Small print shops that make domed stickers and badges still mix clear two-part resin in cups and pour it by hand. They throw away half-cured resin, and no two labels match. I want us to offer them a benchtop three-axis dispensing machine that meters resin and hardener, mixes them at the nozzle and follows each label's outline. Plan on 200 machines a year.

The nozzle should cover 300 x 300 mm in plan and 100 mm in height, at 500 mm/s across and 300 mm/s up and down, and retrace an outline within 0.1 mm. A loaded tray weighs up to 10 kg, and customers will hang up to 2 kg of camera or second tool beside the nozzle. Mix ratios run from 1:1 to 3:1 by volume, held within 3 %, with at least 150 mL a minute of mixed resin and no drips between labels. It must take the throw-away static mixers that these shops already buy: bell inlet, 133 mm long, 12 mm across, rated for 25 bar. Someone will leave one to gel, and then nothing may burst. Keep dripping resin off the guides. The red button has to stop all motion, shut off the resin and keep the head from dropping.

Customers can spare a bench area 1.1 m wide and 0.9 m deep, with the resin containers standing outside it. They have 110 or 220 V, of which we may draw 350 W, and shop air at 0.4 to 0.6 MPa. Keep the whole thing under 80 kg. We're a sheet-metal and machining shop without press tools, and two fitters will build every machine by hand.

## Design

## What a tray of labels asks

I take 5 m/s² as the working acceleration, which reaches 500 mm/s in 25 mm. The tray's 10 kg and about 1.6 kg of table parts then need 11.6 x 5 = 58 N. The head, with its 2 kg of extra tooling, comes to about 7 kg and needs 35 N. The vertical slide carries about 3.8 kg: 37 N of weight and 19 N to accelerate it.

A 2 mm dome over the whole field takes 300 x 300 x 2 = 180 mL, so metering has to run on without a refill.

## Moving the tray, and leaving the pumps on the bench

| Choice | Taken | Alternative at the brief's limits |
|---|---|---|
| Fore and aft | Moving table, fixed bridge: 58 N | Moving bridge, about 17.6 kg with its head: 88 N, more than the 76 N one motor gives |
| Drive | Toothed belt, 60 mm a turn: 500 rpm | Screw of 10 mm lead: 3,000 rpm, where a stepper has little torque left |
| Metering | Gear pumps, endless | Pistons: 135 mL of resin for a full tray at 3:1, or a refill halfway. Pressure pots: the ratio drifts with viscosity |
| Pump position | Separate unit, two hoses | On the slide: about 5.5 kg more, so 91 N of weight alone |
| Frame | Aluminium plate | Steel: about 20 kg more, so 90 kg in all |

## Keeping resin off the guides

The table's rails lie under a 4 mm steel deck. A post, 60 x 16 mm, rises through a slot. On it a yoke passes beneath a fixed cover and carries the table on a cheek at each side. The cover is 113 mm wide over a 64 mm slot, so falling drips miss the rails.

Without a rim, a puddle on the deck would run into the slot, and only the blocks' wipers would protect the rails. So a strip 3 mm high is glued down along each side of it, and the bars under the cover's ends close the rim. The strips end 0.3 mm short of the bars, and the same glue fills these four gaps. The yoke passes 1.5 mm above.

Two polyurethane buffers at each end stop the loaded table, coasting at 500 mm/s, in 3.3 mm with about 900 N. They start 1 mm beyond the travel, so the post uses 4.3 of its 4.5 mm. The buffers' stiffness is an estimate; it has to be measured before release, and the post given more room if they prove softer.

## One drive, used three times

Each axis has a 1.2 N m NEMA 23 stepper, a 20-tooth pulley of 3 mm pitch and size 15 guides: two rails for table and head, one for the vertical slide. Holding torque gives 1.2 x 2π / 0.06 = 126 N at the belt. About 60 % is left at speed, or 76 N, which leaves 18 N for friction in the worst case, the loaded table.

A belt doesn't hold a weight, so the vertical motor has a 2 N m power-off brake. The slide's 37 N asks 0.35 N m of it.

The bridge stands on uprights of 15 x 90 mm. Over the 299 mm between base and beam, 35 N sways them by about 0.02 mm. Uprights 60 mm shorter would sway half as much, but the tip of a 133 mm mixer would then meet the table after 41 of the slide's 100 mm.

## Metering that survives a gelled mixer

Two gears of module 1, 20 teeth and 7.96 mm width carry 2π x 20 x 7.96 = 1,000 mm³, or 1 mL a turn. Each pump has its own motor, so speed sets the ratio. At 3:1 and 150 rpm the pair gives 150 + 50 = 200 mL a minute.

A ball in each port block opens at 13 N / 7.5 mm² = 1.7 MPa (17 bar) and returns the stream to suction. I expect 20 bar at full flow. That takes 2.0 x 1,000 / 2π = 0.32 N m, from a motor that gives 1.5. A ball that opened only at 20 bar would let 23 build up, which leaves little room below 25 for the springs' spread. For the same reason the plug behind each spring is set on a gauge, to 20 bar at full flow, and locked with adhesive.

## A valve that pulls back

One 22 mm air piston moves two 4 mm rods by 6 mm. At 0.4 MPa it pushes with 152 N; 25 bar on both rods resists with 63 N. The rods advance to open, so shutting draws resin back up the mixer. A knob sets 1.2 to 4 mm of this draw, which is 15 to 50 µL a side. The streams stay apart down to the end of the valve's nose.

## What the shop makes

| Pieces | Material | Process and what it asks |
|---|---|---|
| Bottom plate, deck | Steel S235, 10 and 4 mm | Laser; small holes drilled in a jig |
| Frames, uprights, beam, table | Aluminium 6061-T6 | Cut from tooling plate; edge holes in jigs |
| Covers, console | Steel DC01, 1.5 mm | Laser and fold, 1.5 mm inside radius |
| Saddle, yoke, carriages | 6061-T6 | Milled |
| Tool bar, sliders | 6063-T6 | Sawn from extrusions |
| Slot rims | 6063-T6 | Sawn from stock bar, 10 x 3 mm |
| Valve's wetted pieces, stem and knob | Stainless 303 | Milled, turned |
| Valve's air pieces | 6061-T6 | Milled, turned |
| Pump plates | 42CrMo4 | Milled, faces ground, nickel-plated |
| Pump gears | 42CrMo4 | Hobbed, hardened, ground |
| Port blocks, pump feet | S235 | Milled; sawn from bar |
| Head cover | ABS | Moulded, 1° draft, 2.75 mm wall |

The head cover is the one piece that needs a mould, which is a lot to keep for 200 a year. The extrusions need dies, but one small batch lasts for years.

Guides, motors, belts, idlers, hoses, mixer, regulator, solenoid valve and electrics are bought, except for the controller board, which is our own.

## Power, leads and the red button

A 24 V, 14.6 A supply feeds about 9 A of drives and 1.5 A of controls, or 252 W. Leads and air tubes for the head run in a 10 x 20 energy chain behind the beam. Its cable has a plug at each end, so it can be changed without opening the base.

The red button opens a relay that cuts all five motor drivers. The brake closes, and the solenoid valve springs back and sends air to shut the resin valve.

With their drivers cut at once, table and bridge head would lose their motors' grip and coast, at worst on to the buffers. So the controller first ramps both down, in 0.5 / 5 = 0.1 s. The board blocks their step pulses after 0.15 s, and those of the other three motors at once. A 470 µF capacitor on the board, behind 47 Ω, gives the relay's 576 Ω coil a time constant of 623 x 0.00047 = 0.29 s. The relay lets go between half and a tenth of its voltage, so after about 0.2 to 0.6 s, and then cuts the drivers in any case.

Both buttons stand near the panel's left edge. With the red one 31 mm further in, a full-size tray at the front end would hang over half of it; here its knob is 14 mm clear of the tray's path.

## Building and servicing

Frames are pinned and bolted to the bottom plate, and the electrics go in. The table drive is built on its own bed and lowered in, then come console, rear panel, deck, yoke, cover and table. The beam is assembled aside and pinned between its uprights. Head, valve and pumps follow.

To reach the electrics, take off table, cover, yoke and deck. The stop relay and the inrush limiter lie under the table drive's bed, which then has to come out too. Pins bring the table back to its taught place.

## Check against the brief

- **300 x 300 mm:** met for the nozzle's reach. The table is 264 x 166 mm, so a full-size tray overhangs it by 112 mm in front and 22 mm behind. Two clips hold the bridge motor's cable against the right upright; hanging loose, it would touch such a tray in about the last 10 mm of travel.
- **100 mm of height:** met, with the 133 mm mixer too. Its tip stands 291 - 190 = 101 mm above the table, and the slide travels 100. A tray takes its own thickness from this, so each program has a lower limit that keeps the tip off it.
- **500 and 300 mm/s:** to be tested. The loaded table leaves only 18 N for friction; a gentler ramp would free more.
- **10 kg tray:** met for strength. With all of it at the field's front edge, 179 mm from the post's middle, the yoke's 16 x 11 mm web bears about 20 MPa of shear, and 6061-T6 yields at about 160. But the yoke's twist alone lets that edge sink about 0.4 mm, and saddle and guides add to it, so trays should be loaded evenly.
- **2 kg of tooling:** met by calculation for weight and acceleration; the vertical drive needs 37 + 19 = 56 N of its 76 N. The other 20 N must cover friction and the hoses' pull, which have to be measured.
- **0.1 mm retrace:** to be tested. There are no encoders, and the tip hangs 264 mm below the slide's only guide block, where 0.02° of tilt is 0.1 mm.
- **Ratio within 3 %:** to be tested; thin hardener slips more through the gears' clearances.
- **150 mL a minute:** 200 by displacement; back pressure in the mixer is to be tested.
- **No drips between labels:** to be tested with each resin.
- **The shops' mixers:** met for the 12 mm body, which passes the nut's 12.5 mm hole. The bell's size isn't in the brief, so the nose's taper, 13.4 to 12.4 mm, has to be tried in the mixers they buy.
- **25 bar:** missed, and not safe as drawn. The pumps' relief valves are set to 20 bar at full flow. But before the seats open, the rods can press 228 N / 25 mm² = 9.1 MPa (91 bar) into a gelled mixer, with shop air at 0.6 MPa; the seats must be shown to let that back below 25 bar, or get a relief of their own.
- **Resin off the guides:** met for drips, and for a puddle on the deck up to the rim's 3 mm.
- **Red button:** missed in part. The brake holds the head up, and table and bridge head ramp down in 0.1 s. But the resin valve shuts only while there is air, as it has no closing spring. The seals' friction has to be measured, the spring's force worked out from it, and room found under the piston.
- **Bench area:** met, 0.91 x 0.79 m including tubes. The hoses arch above 785 mm, so no shelf can hang over them.
- **350 W at 110 or 220 V:** met, about 300 W from the wall by estimate.
- **Air from 0.4 MPa:** to be tested with the closing spring. 152 N against 63 N leaves 89 N, and the seals' friction counts twice in that: the spring must overcome it to shut the valve, and the air must overcome both to open it.
- **80 kg:** met, 70 kg.
- **200 a year without press tools:** met; the head cover's mould and the extrusions' dies are outside work.
- **Two fitters:** to be tested. They have about 2 x 1,600 / 200 = 16 hours for each machine.

## Open points

- The resin valve needs its closing spring, and its seats the proof or the relief that a gelled mixer asks for. The model below has neither spring nor relief there.
- Release waits for both, and for the tests named above.

design.py (build123d, millimetres) builds the pieces and their assembly, and ends with product, the parts list, where each made piece names the folder of its shop programs. Its other words: bodies: what moves as one, the first standing still; joins: how the copies of a body hold; joints: a tree, each at 0 in the pose drawn; stops: copies that meet at the end of a range; couples: gears, screws, belts and cables; springs: their two ends; cables: drawn only; order: each copy with the way it comes from, and how far; show: about six seconds of the product at work; carries: the load of its use; yearly: how many are made in a year; spec: the ratings, loads, sizes and flows of such a product; drives: what moves each axis; tools: tool points with their payload; tolerances: datums, sizes and fits that matter, by piece. Part 1 of 5:

FILE: design.py
"""Benchtop three-axis dispenser for two-part doming resin, with its twin metering pump unit."""

import math
from collections import namedtuple

from build123d import *


UP, DOWN, RIGHT, LEFT, BACK, FORE = (0, 0, 1), (0, 0, -1), (1, 0, 0), (-1, 0, 0), (0, 1, 0), (0, -1, 0)
SIDES = (-1, 1)

# ---------------------------------------------------------------- standard sizes
G18 = 9.728  # G1/8 pipe thread, ISO 228
PITCH = {3: 0.5, 4: 0.7, 5: 0.8, 6: 1, 8: 1.25, G18: 0.907, 12: 1.25, 20: 1.5}
TAP_DRILL = {3: 2.5, 4: 3.3, 5: 4.2, 6: 5, 8: 6.8, G18: 8.8, 20: 18.5}
CLEARANCE = {3: 3.4, 4: 4.5, 5: 5.5, 6: 6.6, 8: 9}
HEAD_ROOM = {3: 6, 4: 8, 5: 9.5, 6: 11}  # counterbores for ISO 4762
SUNK_HEAD = 2.24  # ISO 10642 head over thread diameter
CLINCH = {3: (4.2, 6.3, 1.5), 4: (5.4, 7.9, 2)}  # self-clinching nut: hole, body, height
DOWEL, PRESS, SLIP = 5, -0.02, 0.02  # ISO 2338 pins, and what their reamed holes differ by
DOWEL_IN, SHORT_DOWEL, DOWEL_ROOM = 10, 10, 0.5  # depth of a pin in each piece; length of the short pins; hole left under a pin
DOWEL_ZONE = 0.04  # position of the holes for a pair of pins, where a jig's bushes guide drill and reamer
LEAD_IN, ACCESS_D = 0.4, 7  # chamfer of a bore; hole for a driver and an M3 screw
SHEET, BRACKET_T = 1.5, 3  # covers and the regulator's bracket; each bends on a radius of its thickness
BEND_OUT = 2 * SHEET
PLATE = 12  # every aluminium frame plate
GAP = 0.3  # between neighbouring covers

# ---------------------------------------------------------------- base
BASE_X, BASE_Y = 225, 230  # half width, half depth
FOOT_D, FOOT_H = 40, 16
FEET = [(s * 198, y) for s in SIDES for y in (-188, 195)]
BOTTOM_T = 10
FLOOR = FOOT_H + BOTTOM_T
DECK_TOP, DECK_T, DECK_R = 147, 4, 6
DECK_Y = (-153, 233)
FRAME_TOP = DECK_TOP - DECK_T
FRAME_FRONT = -135
FRAME_X = BASE_X - PLATE
SIDE_X = BASE_X - PLATE / 2
CROSS_Y = (FRAME_FRONT + PLATE / 2, BASE_Y - SHEET - PLATE / 2)
CROSS_Z = (50, 120)  # screws through the side frames
CROSS_NOTCH, WINDOW_X, WINDOW_Z, WINDOW_R = 75, (88, 186), (44, 125), 8
SIDE_FOOT_Y, CROSS_FOOT_X = (-100, 40, 170), 60  # screws through the bottom plate
SIDE_DOWEL_Y, CROSS_DOWEL_X = 105, 150  # one pin in the bottom plate for each frame
DECK_SCREW_X = 195
LIP_TOP, SLOPE_ANGLE = 44, 53
SLOPE = Plane((0, -BASE_Y, LIP_TOP), x_dir=RIGHT, z_dir=Vector(UP).rotate(Axis.X, SLOPE_ANGLE))
SLOPE_L = (FRAME_TOP - LIP_TOP) / math.sin(math.radians(SLOPE_ANGLE))
LIP_EAR, LIP_RETURN = 12, 22
CONSOLE_TOP = [(x, -144) for x in (-213, 0, 213)]
CONSOLE_FOOT = [(s * 120, -217) for s in SIDES]
OVERLAY_T, OVERLAY_EDGE = 0.5, (4, 2)
STOP_AT, START_AT, BUTTON_HOLE = (-187, 88), (-187, 45), 22.3  # 22 mm panel devices, IEC 60947-5-1
SCREEN_AT, SCREEN_WINDOW, SCREEN_GLASS = (110, 61), (110, 78), (116, 87)  # 5.7 inch panel
SCREEN_POSTS = [(SCREEN_AT[0] + x, SCREEN_AT[1] + s * 44) for x in (-84, 72) for s in SIDES]
LAMPS = [(34, SCREEN_AT[1] + k * 14.5) for k in (-1, 0, 1)]
SOCKET_Z, SOCKET_WINDOW, JACK_X = 29.5, (35, 15), 12.5  # DE-9, IEC 60807-3
BOTTOM_FRONT, SOCKET_SCREW_X = -225, 25
BOTTOM_VENTS = [(x, -165) for x in range(-150, 151, 25)]
# electrics on the bottom plate and rear panel
SUPPLY_AT, SUPPLY_SIZE, SUPPLY_HOLES, SUPPLY_TAP = (-135, 40), (115, 215, 30), (50, 150), 5
DRIVER_SIZE, DRIVER_HOLES = (34, 118, 76), 112
DRIVERS_AT = [(x, 100) for x in (95, 137, 179)]
RELAY_AT, LIMITER_AT, RELAY_HOLES = (-50, -60), (-6, -60), 44
BOARD_AT, BOARD_SIZE, BOARD_T, BOARD_HOLES, BOARD_POST = (119, -55), (150, 94), 1.6, (140, 84), 10
EARTHS = {"mains": (-145, 178), "deck": (-75, 160), "console": (-170, -150), "bridge": (165, 203)}  # a screw for each earth wire
PANEL_EARTH_AT, DECK_EARTH_AT, CONSOLE_EARTH_AT, LUG_T, LOCK_T = (-108, 108), (-45, 160), (-170, -144), 0.8, 0.5
INLET_AT, INLET_CUT, INLET_HOLES = (-160, 85), (28, 48), 40  # IEC 60320 C14 module
FAN_AT, FAN_SIZE, FAN_HOLES = (120, 85), 60, 50
PLUGS_AT, PLUG_HOLE = [(-112, 70), (170, 70)], 16.2  # GX16 sockets for the X motor and the pump unit
FUSES_AT, FUSE_HOLE = {"Axis": (170, 114), "Pump": (170, 94)}, 12.2  # panel holders for 5 x 20 fuses
REAR_SCREWS = [(s * 200, z) for s in SIDES for z in (36, 100)] + [(0, 55)]

# ---------------------------------------------------------------- the drive that all three axes share
# An axis is laid out along u, across v and off its plate w.
RAIL_W, RAIL_H, RAIL_PITCH, RAIL_END = 15, 10, 40, 10  # MGN15 miniature guide
BLOCK_SIZE, BLOCK_HOLES, BLOCK_TAP, BLOCK_TOP = (58.8, 32), 25, 4, 16  # MGN15H block
CARRIAGE_T, UNDER_HEAD = 8, 4.5
MOTOR_SQUARE, MOTOR_BOLTS, MOTOR_PILOT, MOTOR_FLANGE = 56.4, 47.14, 38.1, 5  # NEMA 23
SHAFT_D, SHAFT_L, SHAFT_FLAT = 8, 24, 0.5
MOTOR_L, BRAKE_L, PUMP_MOTOR_L = 56, 38, 76
TEETH, BELT_PITCH, PULLEY_D = 20, 3, 18.3  # HTD 3M
FEED = TEETH * BELT_PITCH  # mm a motor turn
BELT_W, BELT_BACK = (3, 12), 1.3
WHEEL_W, FLANGE_T, FLANGE_D = (1.5, 13.5), 1.25, 22
PULLEY_SCREW_W = -2.3
IDLER_BORE, IDLER_RING = 5, 6.9  # of the idler's two ball bearings
PIN_ROOT, PIN_COLLAR, PIN_TOP, CLIP = 6, 7, 15.4, (4, 0.7)  # DIN 6799 clip: groove and thickness
TENSIONER_U, TENSIONER_W, TENSIONER_T, TENSION_V, TENSION_WASHER = (-16, 9), 46, 8, 17, 0.8
TAKE_UP, SLACK, JACK_AT, JACK_L = 2, 5, (2, 9), 12  # the idler's way out and in: the belt needs 4.7 to pass a flange; the jack screw's pin, and its length
HOLDER_L, HOLDER_H, HOLDER_V, HOLDER_SCREW_U, HOLDER_LEAD = 18, 15, (-5.5, 14.5), 6, 0.8
JAW_SIZE, JAW_GROOVE, BELT_SQUEEZE = (12, 10), (1.8, 1.2), 0.1  # grooves for HTD 3M teeth
BUFFER_D, BUFFER_H, BUFFER_STUD, OVERRUN = 12, 12, 8, 1  # all else stands 4.5 or more beyond the travel, so that a buffer can give
DATUM_END, DATUM_PROUD = 10, 3  # two pins along the first rail of each axis
FLAG_REACH, FLAG_HOLES, FLAG_W, SWITCH_HOLES = 20, 7, 20, 19
Drive = namedtuple("Drive", "name place rails rail_l belt motor idler block holder travel edge flag home")
HEAD_X = -155
Y = Drive("Y", Plane((0, 25, 96), BACK, UP).location, (-35, 35), 380, 0, 162.5, -187, -145, -162, (0, 300), 59, -109, -1)
X = Drive("X", Plane((0, 168, 497), RIGHT, FORE).location, (-35, 35), 380, 0, 183, -180, HEAD_X, HEAD_X, (0, 300), 51.5, HEAD_X - 24, -1)
Z = Drive("Z", Plane((HEAD_X, 124, 506), UP, FORE).location, (-22,), 180, 8, 94, -80, 49, 51, (-100, 0), 29, 77, 1)
AXES = (Y, X, Z)

# ---------------------------------------------------------------- table
BED_U, BED_V, BED_SCREW_V = (-195, 203), 68, 60
BED_UNDER = Y.place.position.Z - PLATE
NECK_Y, NECK_L, NECK_ROOM, POST_V, POST_SCREW_V, POST_DOWEL_V = -89, 16, 4.5, 30, 13, 24
SADDLE_U, Y_BUFFER_X, EAR_R = (-175, -102), 82, 5.5
CARRIAGE_W = BLOCK_TOP + CARRIAGE_T / 2  # the buffers meet a carriage at this height
YOKE_Z, WEB_T, CHEEK_X, CHEEK_Y = DECK_TOP + 4.5, 11, (58, 70), (NECK_Y - NECK_L / 2, -44)
TABLE_Y, TABLE_Z, TABLE_SIZE = -73, 182, (264, 166, 8)
TABLE_SCREWS = [(s * 64, k * 19.5) for s in SIDES for k in SIDES]
TABLE_DOWELS, TABLE_DOWEL_IN = [(x, 0) for x, _ in TABLE_SCREWS[::2]], 4  # in blind holes
TABLE_GRID = [(x, s * 65) for x in (-110, -64, 0, 64, 110) for s in SIDES] + [(s * 110, y) for s in SIDES for y in (-32, 0, 32)] + [(0, s * 21) for s in SIDES]
COVER_X, COVER_Y, COVER_TOP, COVER_SKIRT = 56.5, (-109, 232), 173.5, 10
RIM_X, RIM_SIZE = 37.5, (10, 3)  # the strips beside the deck's slot
END_T, END_X, END_SCREW_X = 6, 52, 45  # the bars under both ends of the cover
END_Y = (COVER_Y[0] + SHEET + END_T / 2, 227)
COVER_FRONT_SCREW, COVER_REAR_SCREW_X = (36, DECK_TOP + 5), 25

# ---------------------------------------------------------------- bridge
BEAM_Y, BEAM_Z = (140, 246), (441, 561)
INNER_Y, INNER_Z = (BEAM_Y[0] + SHEET, BEAM_Y[1] - SHEET), (BEAM_Z[0] + SHEET, BEAM_Z[1] - SHEET)
BEAM_LIP, MIDDLE_H, MIDDLE_SCREW = 10, 74, 28
BEAM_PLATE_Y = X.place.position.Y + PLATE / 2
BEAM_BOLT_Z, BEAM_DOWEL_Z, BEAM_BOLT_Y = (460, 540), (480, 514), 222
TOP_SCREW_Y, UNDER_SCREW_Y, BOND_AT = (BEAM_PLATE_Y, 208), (155, 235), (184, 236)  # the bonding screw is for a wrist strap
BEAM_DRAIN = ((164, 208), (154, 166))
TRAY_Y, TRAY_H, CHAIN_START, CHAIN_Y = 286, 28, -40, 266
CHAIN_SIZE, CHAIN_WAY, CHAIN_R, CHAIN_LINK, CHAIN_HOLES = (27, 15), (20, 10), 38, 15, 14  # a 10 x 20 energy chain
CHAIN_Z = (INNER_Z[0] + CHAIN_SIZE[1] / 2, INNER_Z[0] + CHAIN_SIZE[1] / 2 + 2 * CHAIN_R)
CHAIN_FOOT, CHAIN_FLANGE = 21, 18  # from the middle of each end bracket's mouth to its screws
DROP_AT, CHAIN_PLUG_AT = (166, 222), (60, 485)  # gland and socket in the beam
UPRIGHT_T, UPRIGHT_W, UPRIGHT_REAR = 15, 25, 231.5
UPRIGHT_BOLT_Y, UPRIGHT_DOWEL_Z = (152, CROSS_Y[1]), 85
UPRIGHT_SCREW_Z = (184, 411)
DUCT_Y, DUCT_LOW, DUCT_HIGH = (186, 208), (80, 135), (410, 466)  # cable ways
SOLENOID_AT, SOLENOID_T, SOLENOID_PORTS = (178, 497), 18, 14
SOLENOID_SCREWS = [(-2, 7), (2, -7)]
REGULATOR_AT, BRACKET_SCREWS = (286, 185, 360), [(s * 11, 16) for s in SIDES]
COIL_LEAD_AT = (205, 530)
CABLE_CLIPS = 241, (215, 290)  # x and heights on the right upright's cover, for the X motor's cable

# ---------------------------------------------------------------- head
RIB_U, RIB_T, RIB_TOP, RIB_SCREW_U = 40, 11, 32, 34
RIB_V = X.edge - RIB_T / 2
Z_PLATE_U, Z_PLATE_V = (-109, 134), 42
HEAD_W, HEAD_Y, HEAD_Z, HEAD_WALL, HEAD_R = 90, (68, 136), (425, 644), 2.75, 8
HEAD_CREASE_Z, HEAD_SLOPE_RUN, HEAD_SCREW_Z = 616, 20, (472, 559)
TURRET_X, TURRET_FRONT, TURRET_TOP, TURRET_R, DRAFT = (-32, 16), 104, 659, 6, math.tan(math.radians(1))
TURRET_BLEND = 1.5
HOOD_X, HOOD_L, HOOD_Z, HOOD_FLANGE = 31, 150, (-34, 40), 16  # about the Z motor's axis
HOOD_DUCT, HOOD_DROP, HOOD_TUBES_AT = 36, -85, (-14, -35)
INLINE_T, INLINE_L, INLINE_EARS = 10, 18, [(s * 13.5, 9) for s in SIDES]  # the head's socket, screwed to the hood's right wall
HOOD_PLUG_AT = (HOOD_X - SHEET - INLINE_T / 2, 126, -34)
HOOD_TAB, HOOD_TAB_HOLES = (-22, 25), (-15, 18)
HOOD_HOLES = [(HOOD_X + 10.5, s * 25) for s in SIDES]
HOOD_GATE = (CHAIN_Y - HEAD_Y[1], CHAIN_Z[1] - Z.place.position.Z - Z.motor)
SLIDE_T, SLIDE_U, SLIDE_V, SLIDE_FOOT_V = 12, (-132, 84), (-38, Z.edge), 26
SLIDE_SHOULDER, SLIDE_WAIST, SLIDE_R = 19, -18, 7.5  # the shoulder carries the lower buffer
STOP_PIN, STOP_V = (10, 40), -32
BAR_Z, BAR_BACK, BAR_L, BAR_H, BAR_SCREW_X = 395, 74, 212, 44, 20
BAR_DOWELS = [(s * 11, s * 7) for s in SIDES]  # behind the valve
BAR_FLANGE, BAR_NECK, BAR_HEAD, BAR_RECESS = 5, (3, 24), (6, 32), (2, 24)  # depths and heights of the section
BAR_T = BAR_FLANGE + BAR_NECK[0] + BAR_HEAD[0]
BAR_END, BAR_END_HOLES, BAR_END_SCREW = (13, 18, 52), 16, 7
SLIDER_W, SLIDER_H, SLIDER_T, SLIDER_PLAY, SLIDER_HOLES = 34, 46, 20, 0.4, 6.5
MOUNT_HOLES = 9  # behind the mixer
SPARE_SLIDER_X = -88
MOUNT_T, MOUNT_Z = 6, (370, 480)

# ---------------------------------------------------------------- twin valve; heights from the underside of its fluid block
VALVE_W, VALVE_D, VALVE_Z = 35, 32, 436
VALVE = Pos(HEAD_X, BAR_BACK - SLIDER_T - MOUNT_T - VALVE_D / 2, VALVE_Z)
FLUID_TOP, SPACER_TOP, CYLINDER_TOP, CAP_TOP = 39, 48, 79, 87
INLET_Z, FLUSH_Z, AIR_Z, PORT_DEPTH, VALVE_SCREW_Z = 23, 7, (55, 72.5), 6.4, (10, 30)
# its inside
TIES = [(s * 13.5, k * 12) for s in SIDES for k in SIDES]
VALVE_DOWELS, VALVE_DOWEL = [(s * 7, s * 12) for s in SIDES], (3, 20)
ROD_X, ROD_D, ROD_TIP, ROD_WAIST, WAIST_D, STROKE = 6, 4, 10.5, (17.5, 32), 2.4, 6
ROD_PILOT, ROD_THREAD, ROD_SOCKET = 3.5, 5.5, (1.5, 2)  # depth of its seat in the piston; length of its thread; hexagon in its tip
SEAT_D, SEAT_Z, SEAT_H, SEAT_LIP, SEAT_SQUEEZE = 6.9, 13.7, 2.4, 1.8, 0.15  # gland of a spring-energised PTFE seal for a 4 rod; the height of its lips, and what each gives
GLAND_D, GLAND_FLOOR, GLAND_H = 8.3, 17, 3.1  # for an O-ring 4 x 2.5; wider than the seat seal, which so passes the inlet untouched
AIR_GLAND, CHAMBER_D, CHAMBER_Z = (7.4, 2.3), 4.4, 3  # for an O-ring 4 x 2
OUTLET_X, OUTLET_D, OUTLET_TOP = 3.4, 3, 12  # each outlet runs up beside its rod's end
BORE_D, BORE_FLOOR, BORE_MOUTH = 22, 52, (23, 69.5)  # the mouth is wider, so that the seal passes the upper port
PISTON_H, PISTON_BOSS, PISTON_CROWN, PISTON_GROOVE = 14, (19, 4), 2, (18.6, 2.5)  # for an O-ring 18 x 2
PISTON_Z = BORE_FLOOR + STROKE
KNOB_IN, KNOB_OUT, JAM_T = 0.8, 2, 2.5  # the knob's way, over which the valve stays shut
PLUNGER_D, PLUNGER_L, PLUNGER_GROOVE, CAP_SPIGOT = 8, 7, (5.6, 2), 4.5  # for an O-ring 5.5 x 1.5
STEM_Z, STEM_END_D = (PISTON_Z + PISTON_H, 103), 4
NOSE_D, NOSE_L, NOSE_RELIEF, SPIGOT_D, SPIGOT_L = 20, 11, (17.6, 3), (13.4, 12.4), 4  # M20 x 1.5 and taper seat of a bell mixer
BELL_D, BELL_L, BELL_GAP, MIXER_D, MIXER_TIP = 17, 8, 1, 12, -145
NUT_D, NUT_Z, NUT_TAPER, NUT_FLATS = 24, (-24, -2), (16, 6), (22, -12)  # spanner size, and where the flats end under the knurl
KNOB_D, KNOB_Z, KNOB_HUB = 16, (93, 108), (8, CAP_TOP + JAM_T + KNOB_IN)
KNOB_PIN, KNOB_PIN_Z, KNOB_ANGLE = (2, 12), 96, -50
NIPPLE_L, HOSE_X, HOSE_Z, HOSE_D, ELBOW_LEAN = 23, 70, 70, 8.5, 40

# ---------------------------------------------------------------- pump unit
UNIT_X, UNIT_W, UNIT_Y, UNIT_T = 454, 370, (-152, 164), 10
UNIT_SLIP = 0.08  # play of the pins in the plate; within it each pump lines up with its coupling before it is bolted down
HAT_W, HAT_Y, HAT_TOP, HAT_FLANGE, HAT_SCREW_Y = 256, (-72, 160), 124, 16, (-51, 139)
PUMP_SPACING, PUMP_Y, PUMP_Z = 127, -108, 70
PUMP_X = [UNIT_X + s * PUMP_SPACING / 2 for s in SIDES]
PUMPS = [Plane((x, PUMP_Y, PUMP_Z), LEFT, BACK).location for x in PUMP_X]  # origin at the mesh, z to the rear
PUMP_W, PUMP_TOP, PUMP_UNDER, PORT_BLOCK_T, PORT_X = 66, 33, -30, 16, 8.5
PUMP_FOOT, PUMP_FOOT_BOLT_X, PUMP_FOOT_SCREW_X = (120, 36, 10), 48, 20
STACK = (0, 10, 18, 30)  # faces of front, gear and back plate
# its inside; 2 pi m^2 z b gives 1.0 mL a turn
MODULE, GEAR_TEETH, BACKLASH, GEAR_PLAY = 1, 20, 0.08, 0.02
GEAR_Y, GEAR_TIP = MODULE * GEAR_TEETH / 2, MODULE * (GEAR_TEETH + 2)
PUMP_SCREWS = [(s * 25, k * 22) for s in SIDES for k in SIDES]
PUMP_DOWEL_X, PUMP_DOWEL_Y, PUMP_DOWEL_IN = 25, -8, 5  # the stack's pins also reach into the port block, under the relief valve
SHAFT_HEIGHT_BAND = 0.03  # plus or minus, on the undersides of port block and motor stand, which set the two shafts level
PORT_D, BUSH, SEAL, PUMP_BEARING = 6, (10, 6), (16, 4), (8, 22, 7)  # the ISO 3547 bushes are made oversize for an H7 seat
FOOT_DOWEL_X, TRAP_W, TRAP_DEPTH, TRAP_LAND = 9, 4, 1, 2.6  # grooves that empty the pocket between two pairs of teeth
RELIEF_AT, RELIEF_END = (5, -6), 2.5  # y and z of the relief valve, and the x of its chamber's end
RELIEF_HOLE, RELIEF_BALL, RELIEF_PLUG, RELIEF_LIFT = 2.5, 6, 8, 0.5
RELIEF_WIRE, RELIEF_COIL, RELIEF_TURNS, RELIEF_SQUEEZE = 0.8, 6, 12, 6.2  # 2.1 N/mm, so 13 N on a seat of 3.1: it opens at 17 bar
KEY = (2, 6, 1.2)  # DIN 6885 key 2 x 2 x 6, and its depth in the shaft
HOUSING_D, HOUSING_L, HOUSING_SPIGOT, HOUSING_BOLT_R, HOUSING_FLOOR = 46, 14, 2, 18, 4
CIRCLIP_GROOVE, CIRCLIP_T = (23, 1.1), 1  # DIN 472 22 x 1, behind the bearing
CIRCLIP_Z = HOUSING_FLOOR + PUMP_BEARING[2]
PUMP_SHAFT_Z, COUPLING_Z, COUPLING_D, STAND_Z, STAND_W = (4, 61), (47, 80), 25, 81, 70
UNIT_DRIVERS_AT, UNIT_CABLE_AT = [(UNIT_X + s * 61, 112) for s in SIDES], (UNIT_X, 70)


# ================================================================ features
HOLE_TABLE, TURNED = [], []  # every drilled hole and turned outline, as the shop needs them


def span(across, along, radius=0, mode=Mode.ADD):
    """A rectangle between two pairs of coordinates, in the open sketch."""
    with Locations((sum(across) / 2, sum(along) / 2)):
        size = abs(across[1] - across[0]), abs(along[1] - along[0])
        RectangleRounded(*size, radius, mode=mode) if radius else Rectangle(*size, mode=mode)


def both(half):
    return -half, half


def grid(pitch_x, pitch_y, at=(0, 0)):
    return [(at[0] + s * pitch_x / 2, at[1] + k * pitch_y / 2) for s in SIDES for k in SIDES]


def level(spots, z):
    return [(x, y, z) for x, y in spots]


def facing(spots, way):
    """Places for screws and tools that go in along way."""
    return [Plane(spot, z_dir=-Vector(way)).location for spot in spots]


def discs(spots, d, mode=Mode.SUBTRACT):
    with Locations(*spots):
        Circle(d / 2, mode=mode)


def round_off(sketch, corners, radius):
    """Fillets those corners of the open sketch."""
    fillet([sketch.vertices().sort_by_distance((*corner, 0))[0] for corner in corners], radius)


def pad(across, along, heights, radius=0, mode=Mode.ADD, plane=Plane.XY):
    """A rectangle extruded between two heights over the plane."""
    with BuildSketch(plane.offset(heights[0])) as outline:
        span(across, along, radius)
    extrude(outline.sketch, heights[1] - heights[0], dir=plane.z_dir, mode=mode)


def boss(d, heights, spots=((0, 0),), mode=Mode.ADD, plane=Plane.XY, flats=0):
    """Rounds, or hexagons across flats, extruded between two heights over the plane."""
    with BuildSketch(plane.offset(heights[0])) as outline:
        with Locations(*spots):
            RegularPolygon(d / 2, flats, major_radius=False) if flats else Circle(d / 2)
    extrude(outline.sketch, heights[1] - heights[0], dir=plane.z_dir, mode=mode)


def spun(outline):
    """The solid that an outline of (diameter, z) sweeps about z."""
    return Solid.revolve(Face(Wire.make_polygon([(d / 2, 0, z) for d, z in outline])), 360, Axis.Z)


def turn(outline, mode=Mode.ADD):
    """Revolves an outline of (diameter, z) in the open part."""
    with BuildSketch(Plane.XZ) as section:
        Polygon(*[(d / 2, z) for d, z in outline], align=None)
    revolve(section.sketch, Axis.Z, mode=mode)
    TURNED.append(outline)


def hole(spots, way, steps, **entry):
    """Sinks a tool with steps of (diameter, depth) at each spot."""
    tool = spun([(0, 0), *[(d, -depth) for d, depth in steps], *([(0, -steps[-1][1])] if steps[-1][0] else [])])
    with Locations(*facing(spots, way)):
        add(tool, mode=Mode.SUBTRACT)
    HOLE_TABLE.extend(dict(entry, at=tuple(spot), way=tuple(way)) for spot in spots)


def point(d):
    """Length of a drill's point."""
    return d / 2 / math.tan(math.radians(59))


def drill(spots, way, d, depth, end="through"):
    """end: through, point or flat."""
    tip = [(0, depth + point(d))] if end == "point" else []
    hole(spots, way, [(d, 0), (d, depth), *tip], kind="drill", d=d, depth=depth, end=end)


def tap(spots, way, size, depth, through=False):
    core, drilled = TAP_DRILL[size], depth + math.ceil(4 * PITCH[size]) / 2
    below = [] if through else [(core, depth), (core, drilled), (0, drilled + point(core))]
    hole(spots, way, [(size, 0), (size, depth), *below], kind="tap", d=size, depth=depth, drilled=drilled, end="through" if through else "point")


REAM_ROOM = 0.6  # a blind hole is drilled so much deeper than it is reamed


def ream(spots, way, d, depth, end="through"):
    pilot, drilled = round(d - 0.2, 1), depth + REAM_ROOM
    below = [(pilot, depth), (pilot, drilled)] * (end != "through") + [(0, drilled + point(pilot))] * (end == "point")
    hole(spots, way, [(d + 2 * LEAD_IN, 0), (d, LEAD_IN), (d, depth), *below], kind="ream", d=d, depth=depth, pilot=pilot, drilled=drilled, end=end)


def dowel_seat(spots, way, fit, depth=DOWEL_IN, d=DOWEL):
    """A blind hole for a pin that goes in so deep."""
    ream(spots, way, d + fit, depth + DOWEL_ROOM, "point")


def lead_in(spots, way, d):
    """Chamfers the mouth of a seal's seat."""
    hole(spots, way, [(d + 2 * LEAD_IN, 0), (d, LEAD_IN)], kind="lead-in", d=d + 2 * LEAD_IN)


def bore(spots, way, d, depth, through=True):
    """A milled seat with a lead-in."""
    hole(spots, way, [(d + 2 * LEAD_IN, 0), (d, LEAD_IN), (d, depth)], kind="bore", d=d, depth=depth, end="through" if through else "flat")


def counterbore(spots, way, size, depth, under_head):
    drill(spots, way, CLEARANCE[size], depth)
    drill(spots, way, HEAD_ROOM[size], depth - under_head, "flat")


def countersink(spots, way, size, depth):
    d, head = CLEARANCE[size], SUNK_HEAD * size
    hole(spots, way, [(head, 0), (d, (head - d) / 2), (d, depth)], kind="drill", d=d, depth=depth, end="through", sink=head)


def fold(corners, plane, heights, thick=SHEET):
    """A folded strip, extruded between two heights over the plane. corners: its outer line, with the sheet on the left."""
    line = [Vector(c) for c in corners]
    ways = [(b - a).normalized() for a, b in zip(line, line[1:])]
    normals = [Vector(-w.Y, w.X) for w in ways]
    mitres = [normals[0], *[(m + n) / (1 + m.dot(n)) for m, n in zip(normals, normals[1:])], normals[-1]]
    other = [c + m * thick for c, m in zip(line, mitres)]
    with BuildSketch(plane.offset(heights[0])) as section:
        Polygon(*[(c.X, c.Y) for c in line + other[::-1]], align=None)
        for a, b, near, far in zip(ways, ways[1:], line[1:], other[1:]):
            outside, inside = (near, far) if a.cross(b).Z > 0 else (far, near)
            round_off(section, [(outside.X, outside.Y)], 2 * thick)
            round_off(section, [(inside.X, inside.Y)], thick)
    extrude(section.sketch, heights[1] - heights[0], dir=plane.z_dir)


FRONTAL = Plane.XZ  # x across, z up; heights count toward the front
ENDWISE = Plane.YZ  # y across, z up; heights count to the right


# ================================================================ where the fasteners stand
JAW_V, BELT_MID = (PULLEY_D / 2 - JAW_SIZE[0], PULLEY_D / 2), sum(BELT_W) / 2
JAW_W, JAW_SCREW_V = [BELT_MID + w for w in both(JAW_SIZE[1] / 2)], (sum(JAW_V) - JAW_GROOVE[1]) / 2


def rail_spots(a):
    return [(RAIL_END - a.rail_l / 2 + k * RAIL_PITCH, v) for v in a.rails for k in range(a.rail_l // RAIL_PITCH + 1)]


def block_spots(a, origin=0):
    return [spot for v in a.rails for spot in grid(BLOCK_HOLES, BLOCK_HOLES, (a.block - origin, v))]


def holder_spots(a, origin=0):
    return [(a.holder - origin + s * HOLDER_SCREW_U, a.belt + JAW_SCREW_V) for s in SIDES]


def flag_spots(a, origin=0, out=0):
    return [(a.flag - origin + s * FLAG_HOLES / 2, a.edge + out, FLAG_W) for s in SIDES]


def motor_spots(a):
    return grid(MOTOR_BOLTS, MOTOR_BOLTS, (a.motor, a.belt))


def tension_spots(a):
    return [(a.idler, a.belt + s * TENSION_V) for s in SIDES]


def jack_spot(a):
    return a.idler + JACK_AT[0], a.belt + JACK_AT[1]


def datum_spots(a):
    return [(u, a.rails[0] - (RAIL_W + DOWEL) / 2) for u in both(a.rail_l / 2 - DATUM_END)]


def stop_faces(a, walls):
    """A carriage's two faces that meet the buffers on those walls."""
    return [wall - s * (BUFFER_H + OVERRUN) - end for s, wall, end in zip(SIDES, walls, a.travel)]


def switch_spot(a):
    return a.flag + a.home * FLAG_REACH, a.edge + SHEET / 2


def switch_spots(a):
    u, v = switch_spot(a)
    return [(u + s * SWITCH_HOLES / 2, v) for s in SIDES]


FRAME_FEET = [(s * SIDE_X, y) for s in SIDES for y in SIDE_FOOT_Y] + [(s * CROSS_FOOT_X, y) for s in SIDES for y in CROSS_Y]
FRAME_DOWELS = [(s * SIDE_X, SIDE_DOWEL_Y) for s in SIDES] + [(CROSS_DOWEL_X, y) for y in CROSS_Y]
CROSS_FACES = [y - s * PLATE / 2 for s, y in zip(SIDES, CROSS_Y)]
Y_BUFFERS = [(s * Y_BUFFER_X, Y.place.position.Z + CARRIAGE_W) for s in SIDES]
X_BUFFER = (X.place.position.Y - CARRIAGE_W, X.place.position.Z)
Z_BUFFERS = [(u, STOP_V, BLOCK_TOP + SLIDE_T / 2) for u in (SLIDE_SHOULDER, SLIDE_U[1])]
STOP_PINS = [(u + end + s * (BUFFER_H + OVERRUN + STOP_PIN[0] / 2), v) for s, (u, v, _), end in zip(SIDES, Z_BUFFERS, Z.travel)]
CHAIN_FOOT_SCREWS = [(CHAIN_START + CHAIN_FOOT, CHAIN_Y + y) for y in both(CHAIN_HOLES / 2)]
HEAD_SOCKET_SCREWS = [(HOOD_PLUG_AT[1] + y, HOOD_PLUG_AT[2] + z) for y, z in INLINE_EARS]
CHAIN_FLANGE_SCREWS = [(HOOD_GATE[0] + y, HOOD_GATE[1] + CHAIN_FLANGE) for y in both(CHAIN_HOLES / 2)]
DECK_SCREWS = [(s * DECK_SCREW_X, y) for s in SIDES for y in CROSS_Y] + CONSOLE_TOP
END_SCREWS = [(s * END_SCREW_X, y) for y in END_Y for s in SIDES]
BED_SCREWS = [(y - Y.place.position.Y, s * BED_SCREW_V) for y in CROSS_Y for s in SIDES]
SUPPLY_SCREWS = grid(*SUPPLY_HOLES, SUPPLY_AT)
DRIVER_SCREWS = [(x, y + s * DRIVER_HOLES / 2) for x, y in DRIVERS_AT for s in SIDES]
RELAY_SCREWS = [(x, y + s * RELAY_HOLES / 2) for x, y in (RELAY_AT, LIMITER_AT) for s in SIDES]
BOARD_SCREWS = grid(*BOARD_HOLES, BOARD_AT)
SOCKET_SCREWS = [(s * SOCKET_SCREW_X, FOOT_H + BOTTOM_T / 2) for s in SIDES]
INLET_SCREWS = [(INLET_AT[0] + s * INLET_HOLES / 2, INLET_AT[1]) for s in SIDES]
FAN_SCREWS = grid(FAN_HOLES, FAN_HOLES, FAN_AT)
FRONT_BOLTS, REAR_BOLTS = ([(y, z) for z in CROSS_Z] for y in CROSS_Y)
FOOT_BOLTS = [(UPRIGHT_BOLT_Y[0], z) for z in CROSS_Z]
FOOT_DOWELS = [(y, UPRIGHT_DOWEL_Z) for y in UPRIGHT_BOLT_Y]
BEAM_BOLTS, END_BOLTS = ([(y, z) for z in BEAM_BOLT_Z] for y in (BEAM_PLATE_Y, BEAM_BOLT_Y))
BEAM_DOWELS = [(BEAM_PLATE_Y, z) for z in BEAM_DOWEL_Z]
MIDDLE_Z = [X.place.position.Z + s * MIDDLE_SCREW for s in SIDES]
RIB_SCREWS, RIB_DOWELS = grid(2 * RIB_SCREW_U, 2 * RIB_V), [(0, s * RIB_V) for s in SIDES]
HOUSING_BOLTS = [(p.position.X, GEAR_Y + p.position.Y) for p in PolarLocations(HOUSING_BOLT_R, 3, 90).local_locations]
HAT_SCREWS = [(s * (HAT_W + HAT_FLANGE + BEND_OUT) / 2, y) for s in SIDES for y in HAT_SCREW_Y]
PUMP_FOOT_Y = PUMP_Y - PORT_BLOCK_T / 2
UNIT_BOLTS = [(x - UNIT_X + s * PUMP_FOOT_BOLT_X, PUMP_FOOT_Y) for x in PUMP_X for s in SIDES]
STAND_Y = PUMP_Y + STAND_Z + PLATE / 2
STAND_SCREWS = [(x - UNIT_X + s * PUMP_FOOT_SCREW_X, STAND_Y) for x in PUMP_X for s in SIDES]
STAND_DOWELS, PUMP_FOOT_DOWELS = ([(x - UNIT_X + s * FOOT_DOWEL_X, y) for x in PUMP_X for s in SIDES] for y in (STAND_Y, PUMP_FOOT_Y))
UNIT_DRIVER_SCREWS = [(x - UNIT_X + s * DRIVER_HOLES / 2, y) for x, y in UNIT_DRIVERS_AT for s in SIDES]


def on_z_plate(spots):
    """From the X carriage's (u, v) to the Z plate's."""
    return [(X.place.position.Z + v - Z.place.position.Z, -u) for u, v in spots]


HOOD_SCREWS = [(Z.motor + z, Z.belt - x) for x, z in HOOD_HOLES]
X_LEAD_AT, Z_LEAD_AT = (-203, 30), (Z.motor + 34, Z.belt + 5)  # holes for the home switches' leads


# ================================================================ base
def make_bottom_plate():
    with BuildPart() as p:
        with BuildSketch(Plane.XY.offset(FOOT_H)):
            span(both(BASE_X), (FRAME_FRONT, BASE_Y))
            span(both(BASE_X - BEND_OUT), (BOTTOM_FRONT, FRAME_FRONT))
            span(both(SOCKET_WINDOW[0] / 2), (BOTTOM_FRONT - 10, BOTTOM_FRONT + 25), 3, Mode.SUBTRACT)
            with Locations(*BOTTOM_VENTS):
                SlotOverall(44, 10, rotation=90, mode=Mode.SUBTRACT)
        extrude(amount=BOTTOM_T)
        drill(level(FRAME_FEET, FLOOR), DOWN, CLEARANCE[6], BOTTOM_T)
        drill(level(SUPPLY_SCREWS, FLOOR), DOWN, CLEARANCE[4], BOTTOM_T)
        tap(level(FEET, FLOOR), DOWN, 8, BOTTOM_T, through=True)
        ream(level(FRAME_DOWELS, FLOOR), DOWN, DOWEL + PRESS, BOTTOM_T)
        tap(level(DRIVER_SCREWS + CONSOLE_FOOT + [*EARTHS.values()], FLOOR), DOWN, 4, BOTTOM_T, through=True)
        tap(level(RELAY_SCREWS + BOARD_SCREWS, FLOOR), DOWN, 3, BOTTOM_T, through=True)
        tap([(x, BOTTOM_FRONT, z) for x, z in SOCKET_SCREWS], BACK, 3, 8)
    return p.part


def make_side_frame():
    with BuildPart() as p:
        with BuildSketch(ENDWISE):
            span((FRAME_FRONT, BASE_Y), (FLOOR, FRAME_TOP))
            span(DUCT_Y, (DUCT_LOW[0], DUCT_LOW[0] + 30), 6, Mode.SUBTRACT)
        extrude(amount=PLATE / 2, both=True)
        face = lambda spots: [(PLATE / 2, y, z) for y, z in spots]
        drill(face(FRONT_BOLTS + REAR_BOLTS), LEFT, CLEARANCE[6], PLATE)
        tap(face(FOOT_BOLTS), LEFT, 6, PLATE, through=True)
        ream(face(FOOT_DOWELS), LEFT, DOWEL + PRESS, PLATE)
        tap([(0, y, FLOOR) for y in SIDE_FOOT_Y], UP, 6, 13)
        dowel_seat([(0, SIDE_DOWEL_Y, FLOOR)], UP, SLIP)
    return p.part


def make_cross_frame():
    with BuildPart() as p:
        with BuildSketch(FRONTAL):
            span(both(FRAME_X), (FLOOR, FRAME_TOP))
            span(both(CROSS_NOTCH), (BED_UNDER, FRAME_TOP + 20), 6, Mode.SUBTRACT)
            for s in SIDES:
                span([s * x for x in WINDOW_X], WINDOW_Z, WINDOW_R, Mode.SUBTRACT)
        extrude(amount=PLATE / 2, both=True)
        tap([(x, -PLATE / 2, z) for x, z in REAR_SCREWS], BACK, 4, PLATE, through=True)
        for s in SIDES:
            tap([(s * FRAME_X, 0, z) for z in CROSS_Z], (-s, 0, 0), 6, 16)
        tap([(s * CROSS_FOOT_X, 0, FLOOR) for s in SIDES], UP, 6, 13)
        dowel_seat([(CROSS_DOWEL_X, 0, FLOOR)], UP, SLIP)
        tap([(s * BED_SCREW_V, 0, BED_UNDER) for s in SIDES], DOWN, 5, 12)
        dowel_seat([(0, 0, BED_UNDER)], DOWN, PRESS)
        tap([(x, -PLATE / 2, z) for x, z in Y_BUFFERS], BACK, 5, PLATE, through=True)
        tap([(s * DECK_SCREW_X, 0, FRAME_TOP) for s in SIDES], DOWN, 4, 10)
    return p.part


def make_deck():
    with BuildPart() as p:
        with BuildSketch(Plane.XY.offset(FRAME_TOP)):
            span(both(BASE_X), DECK_Y, DECK_R)
            span(both(POST_V + 2), (NECK_Y - NECK_L / 2 - NECK_ROOM, NECK_Y + NECK_L / 2 + Y.travel[1] + NECK_ROOM), 2, Mode.SUBTRACT)
        extrude(amount=DECK_T)
        countersink(level(DECK_SCREWS, DECK_TOP), DOWN, 4, DECK_T)
        countersink(level(END_SCREWS, FRAME_TOP), UP, 3, DECK_T)
        tap(level([DECK_EARTH_AT], FRAME_TOP), UP, 4, DECK_T, through=True)
    return p.part


def make_console():
    """Sloped panel, lip and side wings from one blank."""
    half, under, relief = BASE_X - BEND_OUT, FOOT_H - SHEET, 2
    apex = SLOPE.from_local_coords((0, SLOPE_L))
    low, high = (SLOPE.from_local_coords((0, s, -BEND_OUT)) for s in (relief, SLOPE_L - relief))
    seam, ear = FRAME_FRONT - GAP, -BASE_Y + LIP_EAR
    along_slope = Plane(SLOPE.origin, RIGHT, SLOPE.y_dir)  # heights count up the slope
    with BuildPart() as p:
        fold([(seam, FRAME_TOP), (apex.Y, FRAME_TOP), (-BASE_Y, LIP_TOP), (-BASE_Y, under), (-BASE_Y + LIP_RETURN, under)], ENDWISE, both(half))
        fold([(-BASE_X, BEND_OUT + GAP), (-BASE_X, 0), (BASE_X, 0), (BASE_X, BEND_OUT + GAP)], along_slope, (relief, SLOPE_L - relief))
        fold([(-BASE_X, ear), (-BASE_X, -BASE_Y), (BASE_X, -BASE_Y), (BASE_X, ear)], Plane.XY, (under + BEND_OUT + 0.5, LIP_TOP - 1.5))
        for x in (-BASE_X, BASE_X - SHEET):
            with BuildSketch(ENDWISE.offset(x)):
                Polygon((low.Y, low.Z), (ear + 0.5, low.Z), (ear + 0.5, FOOT_H), (seam, FOOT_H), (seam, FRAME_TOP - GAP), (high.Y + 3, FRAME_TOP - GAP), (high.Y, high.Z), align=None)
            extrude(amount=SHEET, dir=RIGHT)
        with BuildSketch(SLOPE):
            with Locations(SCREEN_AT):
                RectangleRounded(SCREEN_GLASS[0] + 1, SCREEN_GLASS[1] + 1, 1)
            discs([STOP_AT, START_AT], BUTTON_HOLE, Mode.ADD)
            discs(LAMPS, 3.4, Mode.ADD)
            discs(SCREEN_POSTS, CLINCH[3][0], Mode.ADD)
        extrude(amount=-SHEET, mode=Mode.SUBTRACT)
        pad(both(SOCKET_WINDOW[0] / 2), [SOCKET_Z + h for h in both(SOCKET_WINDOW[1] / 2)], (BASE_Y - SHEET, BASE_Y), 1, Mode.SUBTRACT, FRONTAL)
        boss(CLINCH[4][0], (FRAME_TOP - SHEET, FRAME_TOP), CONSOLE_TOP, Mode.SUBTRACT)
        boss(4, (FRAME_TOP - SHEET, FRAME_TOP), [CONSOLE_EARTH_AT], Mode.SUBTRACT)  # for the clinch stud
        boss(CLEARANCE[4], (under, FOOT_H), CONSOLE_FOOT, Mode.SUBTRACT)
    return p.part


def make_overlay():
    with BuildPart() as p:
        with BuildSketch():
            span(both(BASE_X - OVERLAY_EDGE[0]), (OVERLAY_EDGE[1], SLOPE_L - OVERLAY_EDGE[1]), 5)
            with Locations(SCREEN_AT):
                RectangleRounded(*SCREEN_WINDOW, 1, mode=Mode.SUBTRACT)
            discs([STOP_AT, START_AT], BUTTON_HOLE)
            discs(LAMPS, 2)
        extrude(amount=OVERLAY_T)
    return p.part


def dee(wide, high, radius):
    """The outline of a D-sub shell, as a sketch of its own."""
    with BuildSketch() as shell:
        Trapezoid(wide, high, 80, rotation=180)
        fillet(shell.vertices(), radius)
    return shell.sketch


def make_socket_plate():
    with BuildPart() as p:
        with BuildSketch():
            span(both(SOCKET_SCREW_X + 5), (FOOT_H + 0.5 - SOCKET_Z, 12), 2)
            add(dee(19.4, 9.6, 2), mode=Mode.SUBTRACT)  # DE-9 cut-out
            discs([(s * JACK_X, 0) for s in SIDES], 3.1)
            discs([(x, z - SOCKET_Z) for x, z in SOCKET_SCREWS], CLEARANCE[3])
        extrude(amount=SHEET)
    return p.part


def make_rear_panel():
    with BuildPart() as p:
        with BuildSketch():
            span(both(FRAME_X - GAP), (FLOOR + GAP, FRAME_TOP - GAP), 2)
            discs(REAR_SCREWS, CLEARANCE[4])
            discs([PANEL_EARTH_AT], 4)  # for the clinch stud
            with Locations(INLET_AT):
                RectangleRounded(INLET_CUT[0] + 0.6, INLET_CUT[1] + 0.6, 1, mode=Mode.SUBTRACT)
            discs(INLET_SCREWS, CLINCH[3][0])
            discs(PLUGS_AT, PLUG_HOLE)
            discs(FUSES_AT.values(), FUSE_HOLE)
            discs(FAN_SCREWS, CLEARANCE[4])
            for row in range(-24, 25, 6):
                with Locations((FAN_AT[0], FAN_AT[1] + row)):
                    SlotOverall(round(2 * math.sqrt(28**2 - row**2)), 4, mode=Mode.SUBTRACT)
        extrude(amount=SHEET)
    return p.part


# ================================================================ the shared drive
def drive_seats(a):
    """Rail, motor, tensioner and switch seats in the open plate, whose face is at w = 0."""
    with BuildSketch() as slot:
        with Locations((a.idler + (SLACK - TAKE_UP) / 2, a.belt)):
            SlotCenterToCenter(SLACK + TAKE_UP, PIN_COLLAR + 0.4)
    extrude(slot.sketch, -PLATE, mode=Mode.SUBTRACT)
    bore([(a.motor, a.belt, 0)], DOWN, MOTOR_PILOT + 0.1, PLATE)
    tap(level(motor_spots(a) + tension_spots(a), 0), DOWN, 4, PLATE, through=True)
    tap(level(rail_spots(a) + switch_spots(a), 0), DOWN, 3, 8)
    dowel_seat(level(datum_spots(a), 0), DOWN, PRESS, SHORT_DOWEL - DATUM_PROUD)
    ream([(*jack_spot(a), 0)], DOWN, DOWEL + PRESS, PLATE)


def carriage_seats(a, top, origin=0):
    """Screws into the blocks and the belt holder, and the flag's holes; top(v) is the open carriage's height."""
    for spot in block_spots(a, origin) + holder_spots(a, origin):
        counterbore([(*spot, top(spot[1]))], DOWN, 3, top(spot[1]) - BLOCK_TOP, UNDER_HEAD)
    tap(flag_spots(a, origin), FORE, 3, 8)


CLIP_GROOVE = (WHEEL_W[1] + 0.1, WHEEL_W[1] + 0.9)


def make_idler_pin():
    """Its knurled root is pressed into the tensioner; the bearings go on with a light press (k5), between collar and clip."""
    d, root, foot, (a, b) = IDLER_BORE + 0.005, PIN_ROOT + 0.02, -PLATE - TENSIONER_T + 0.5, CLIP_GROOVE
    with BuildPart() as p:
        turn([(0, foot), (root - 0.8, foot), (root, foot + 0.4), (root, -PLATE), (PIN_COLLAR, -PLATE), (PIN_COLLAR, WHEEL_W[0]), (d, WHEEL_W[0]),
              (d, a), (CLIP[0], a), (CLIP[0], b), (d, b), (d, PIN_TOP - 0.3), (d - 0.6, PIN_TOP), (0, PIN_TOP)])
    return p.part


JACK_SLOT = DOWEL + 0.2


def make_tensioner():
    """Lies behind the plate. A jack screw pushes it off a pin in the plate, and two screws lock it from behind."""
    (u, v), way, shift = JACK_AT, SLACK + TAKE_UP, (TAKE_UP - SLACK) / 2
    with BuildPart() as p:
        with BuildSketch():
            span(TENSIONER_U, both(TENSIONER_W / 2))
            with Locations(*[(shift, s * TENSION_V) for s in SIDES]):
                SlotCenterToCenter(way, 4.8, mode=Mode.SUBTRACT)
            with Locations((u + shift, v)):
                SlotCenterToCenter(way, JACK_SLOT, mode=Mode.SUBTRACT)
        extrude(amount=-TENSIONER_T)
        ream([(0, 0, 0)], DOWN, PIN_ROOT, TENSIONER_T)
        tap([(TENSIONER_U[0], v, -TENSIONER_T / 2)], RIGHT, 4, u - SLACK - TENSIONER_U[0], through=True)
    return p.part


def make_belt_holder():
    """A channel that is drawn down over the jaw and one run of the belt, and so shuts the belt's teeth in."""
    low, channel = BLOCK_TOP - HOLDER_H, (JAW_V[0], JAW_V[1] + BELT_BACK - BELT_SQUEEZE)
    with BuildPart() as p:
        with BuildSketch(ENDWISE) as section:
            span(HOLDER_V, (low, BLOCK_TOP))
            span(channel, (low, JAW_W[1]), mode=Mode.SUBTRACT)
            chamfer(section.vertices().group_by(Axis.Y)[0].sort_by(Axis.X)[1:3], HOLDER_LEAD)
        extrude(amount=HOLDER_L / 2, both=True)
        drill([(s * HOLDER_SCREW_U, JAW_SCREW_V, BLOCK_TOP) for s in SIDES], DOWN, CLEARANCE[3], BLOCK_TOP - JAW_W[1])
        countersink([(0, JAW_SCREW_V, BLOCK_TOP)], DOWN, 3, BLOCK_TOP - JAW_W[1])
    return p.part


def make_belt_jaw():
    """Its grooves take six teeth of the belt; the carriage's two screws pass through the holder into it."""
    with BuildPart() as p:
        pad(both(HOLDER_L / 2), JAW_V, JAW_W)
        with BuildSketch():
            with Locations((0, JAW_V[1])), GridLocations(BELT_PITCH, 1, HOLDER_L // BELT_PITCH, 1):
                Rectangle(JAW_GROOVE[0], 2 * JAW_GROOVE[1])
        extrude(amount=BLOCK_TOP, mode=Mode.SUBTRACT)
        tap([(k * HOLDER_SCREW_U, JAW_SCREW_V, JAW_W[1]) for k in (-1, 0, 1)], DOWN, 3, JAW_SIZE[1], through=True)
    return p.part


def make_home_flag():
    with BuildPart() as p:
        with BuildSketch():
            span(both(FLAG_HOLES), (7, FLAG_W + 4), 1)
            span((-FLAG_HOLES, FLAG_REACH + 2), (7, 14), 1)
            discs([(s * FLAG_HOLES / 2, FLAG_W) for s in SIDES], CLEARANCE[3])
        extrude(amount=SHEET / 2, both=True)
    return p.part

# ================================================================ table axis
NECK_U = NECK_Y - Y.place.position.Y
POST_TOP = YOKE_Z - Y.place.position.Z
EAR_U = stop_faces(Y, [y - Y.place.position.Y for y in CROSS_FACES])


def make_y_bed():
    """Located by a pin in each cross frame, the front one in a slot"""
    front, rear = (y - Y.place.position.Y for y in CROSS_Y)
    with BuildPart() as p:
        with BuildSketch():
            span(BED_U, both(BED_V), 3)
            with Locations((front, 0)):
                SlotCenterToCenter(2, DOWEL + SLIP, mode=Mode.SUBTRACT)
        extrude(amount=-PLATE)
        ream([(rear, 0, 0)], DOWN, DOWEL + SLIP, PLATE)
        drive_seats(Y)
        counterbore(level(BED_SCREWS, 0), DOWN, 5, PLATE, 6.5)
        drill([(y - Y.place.position.Y, -x, 0) for x, y in BOARD_SCREWS if x < BED_V], DOWN, ACCESS_D, PLATE)  # for the controller's inner screws
    return p.part


def make_saddle():
    """Rides on both blocks; its post rises through the deck, and its two ears meet the buffers in the cross frames"""
    top, neck = BLOCK_TOP + CARRIAGE_T, NECK_U - Y.block
    plate, ears = ([u - Y.block for u in ends] for ends in (SADDLE_U, EAR_U))
    with BuildPart() as p:
        with BuildSketch(Plane.XY.offset(BLOCK_TOP)) as plan:
            span(plate, both(Y.edge))
            span(ears, both(Y_BUFFER_X + BUFFER_D / 2), 1)
            round_off(plan, [(u, s * Y.edge) for u in ears for s in SIDES], EAR_R)
            round_off(plan, [(u, s * Y.edge) for u in plate for s in SIDES], 1)
        extrude(amount=CARRIAGE_T)
        pad([neck + u for u in both(NECK_L / 2)], both(POST_V), (top, POST_TOP), 2)
        carriage_seats(Y, lambda v: top, Y.block)
        tap([(neck, s * POST_SCREW_V, POST_TOP) for s in SIDES], DOWN, 5, 12)
        dowel_seat([(neck, s * POST_DOWEL_V, POST_TOP) for s in SIDES], DOWN, PRESS)
    return p.part


def make_yoke():
    """Passes under the cover and rises on both sides of it"""
    high = TABLE_Z - YOKE_Z
    with BuildPart() as p:
        with BuildSketch() as plan:
            span(both(CHEEK_X[1]), both(NECK_L / 2))
            for s in SIDES:
                span([s * x for x in CHEEK_X], [y - NECK_Y for y in CHEEK_Y])
            round_off(plan, [(s * CHEEK_X[0], NECK_L / 2) for s in SIDES], 5.5)
        extrude(amount=high)
        pad(both(CHEEK_X[0]), both(NECK_L), (WEB_T, high), mode=Mode.SUBTRACT)
        drill([(s * POST_SCREW_V, 0, WEB_T) for s in SIDES], DOWN, CLEARANCE[5], WEB_T)
        ream([(s * POST_DOWEL_V, 0, WEB_T) for s in SIDES], DOWN, DOWEL + SLIP, WEB_T)
        dowel_seat([(x, y + TABLE_Y - NECK_Y, high) for x, y in TABLE_DOWELS], DOWN, PRESS, SHORT_DOWEL - TABLE_DOWEL_IN)
        tap([(x, y + TABLE_Y - NECK_Y, high) for x, y in TABLE_SCREWS], DOWN, 5, 12)
    return p.part


def make_table():
    wide, deep, thick = TABLE_SIZE
    with BuildPart() as p:
        pad(both(wide / 2), both(deep / 2), (0, thick), 1)
        counterbore(level(TABLE_SCREWS, thick), DOWN, 5, thick, 2.7)
        tap(level(TABLE_GRID, thick), DOWN, 3, thick, through=True)
        dowel_seat(level(TABLE_DOWELS, 0), UP, SLIP, TABLE_DOWEL_IN)
    return p.part


def make_y_cover():
    skirt, front = COVER_TOP - COVER_SKIRT, COVER_Y[0]
    with BuildPart() as p:
        fold([(COVER_X, skirt), (COVER_X, COVER_TOP), (-COVER_X, COVER_TOP), (-COVER_X, skirt)], FRONTAL, (-COVER_Y[1], -front - BEND_OUT - 0.5))
        fold([(front + 10, COVER_TOP), (front, COVER_TOP), (front, DECK_TOP + GAP)], ENDWISE, both(COVER_X - BEND_OUT - 0.5))
        pad(both(COVER_X), (DECK_TOP + GAP, COVER_TOP - BEND_OUT - 1), (-front - SHEET, -front), plane=FRONTAL)
        x, z = COVER_FRONT_SCREW
        boss(CLEARANCE[4], (-front - SHEET, -front), [(s * x, z) for s in SIDES], Mode.SUBTRACT, FRONTAL)
        boss(CLEARANCE[3], (COVER_TOP - SHEET, COVER_TOP), [(s * COVER_REAR_SCREW_X, END_Y[1]) for s in SIDES], Mode.SUBTRACT)
    return p.part


def make_front_bar():
    with BuildPart() as p:
        pad(both(END_X), both(END_T / 2), (0, 20))
        tap([(s * END_SCREW_X, 0, 0) for s in SIDES], UP, 3, 9.5)
        tap([(s * COVER_FRONT_SCREW[0], -END_T / 2, COVER_FRONT_SCREW[1] - DECK_TOP) for s in SIDES], BACK, 4, END_T, through=True)
    return p.part


def make_rear_bar():
    high = COVER_TOP - SHEET - DECK_TOP
    with BuildPart() as p:
        pad(both(END_X), both(END_T / 2), (0, high))
        tap([(s * END_SCREW_X, 0, 0) for s in SIDES], UP, 3, 9.5)
        tap([(s * COVER_REAR_SCREW_X, 0, high) for s in SIDES], DOWN, 3, 8)
    return p.part


def make_slot_rim():
    """Glued to the deck beside the slot, from bar to bar, so that no puddle runs in; the glue also fills the gap at each end"""
    wide, high = RIM_SIZE
    with BuildPart() as p:
        pad(both(wide / 2), (END_Y[0] + END_T / 2 + GAP, END_Y[1] - END_T / 2 - GAP), (0, high))
    return p.part


# ================================================================ bridge
def make_upright():
    with BuildPart() as p:
        with BuildSketch(ENDWISE):
            span((INNER_Y[0], UPRIGHT_REAR), (FOOT_H, INNER_Z[1]))
            for heights in (DUCT_LOW, DUCT_HIGH):
                span(DUCT_Y, heights, 6, Mode.SUBTRACT)
        extrude(amount=UPRIGHT_T / 2, both=True)
        face = lambda spots: [(UPRIGHT_T / 2, y, z) for y, z in spots]
        drill(face(FOOT_BOLTS + REAR_BOLTS + BEAM_BOLTS + END_BOLTS), LEFT, CLEARANCE[6], UPRIGHT_T)
        ream(face(FOOT_DOWELS + BEAM_DOWELS), LEFT, DOWEL + SLIP, UPRIGHT_T)
        tap([(0, INNER_Y[0], z) for z in UPRIGHT_SCREW_Z], BACK, 4, 9)
        tap([(0, UPRIGHT_REAR, z) for z in UPRIGHT_SCREW_Z], FORE, 4, 9)
    return p.part


def upright_cover():
    """The right cover's folds in the open part, with x from the side of the base. Leads climb between it and the upright."""
    front, rear, top = BEAM_Y[0], UPRIGHT_REAR + SHEET, BEAM_Z[1]
    fold([(0, front), (UPRIGHT_W, front), (UPRIGHT_W, rear), (0, rear)], Plane.XY, (FOOT_H, top))
    pad((UPRIGHT_W - BEND_OUT - 1, UPRIGHT_W), (front, rear), (top - BEND_OUT - 0.5, top), mode=Mode.SUBTRACT)
    fold([(UPRIGHT_W, top - 10), (UPRIGHT_W, top), (0, top)], FRONTAL, (BEND_OUT + 0.5 - rear, -front - BEND_OUT - 0.5))
    pad((0, UPRIGHT_W - BEND_OUT - 1), (front + SHEET + 0.5, rear - SHEET - 0.5), (top - SHEET, top))
    boss(CLEARANCE[4], (-rear, -front), [(UPRIGHT_T / 2, z) for z in UPRIGHT_SCREW_Z], Mode.SUBTRACT, FRONTAL)


def make_left_upright_cover():
    with BuildPart() as p:
        upright_cover()
        mirror(about=Plane.YZ, mode=Mode.REPLACE)
    return p.part


SOLENOID_NUTS = [(SOLENOID_AT[0] + y, SOLENOID_AT[1] + z) for y, z in SOLENOID_SCREWS]
BRACKET_NUTS = [(REGULATOR_AT[1] + y, REGULATOR_AT[2] + z) for y, z in BRACKET_SCREWS]


def make_right_upright_cover():
    wall = (UPRIGHT_W - SHEET, UPRIGHT_W)
    with BuildPart() as p:
        upright_cover()
        boss(CLINCH[3][0], wall, SOLENOID_NUTS, Mode.SUBTRACT, ENDWISE)
        boss(CLINCH[4][0], wall, BRACKET_NUTS, Mode.SUBTRACT, ENDWISE)
        boss(GROMMET[1], wall, [COIL_LEAD_AT], Mode.SUBTRACT, ENDWISE)
    return p.part
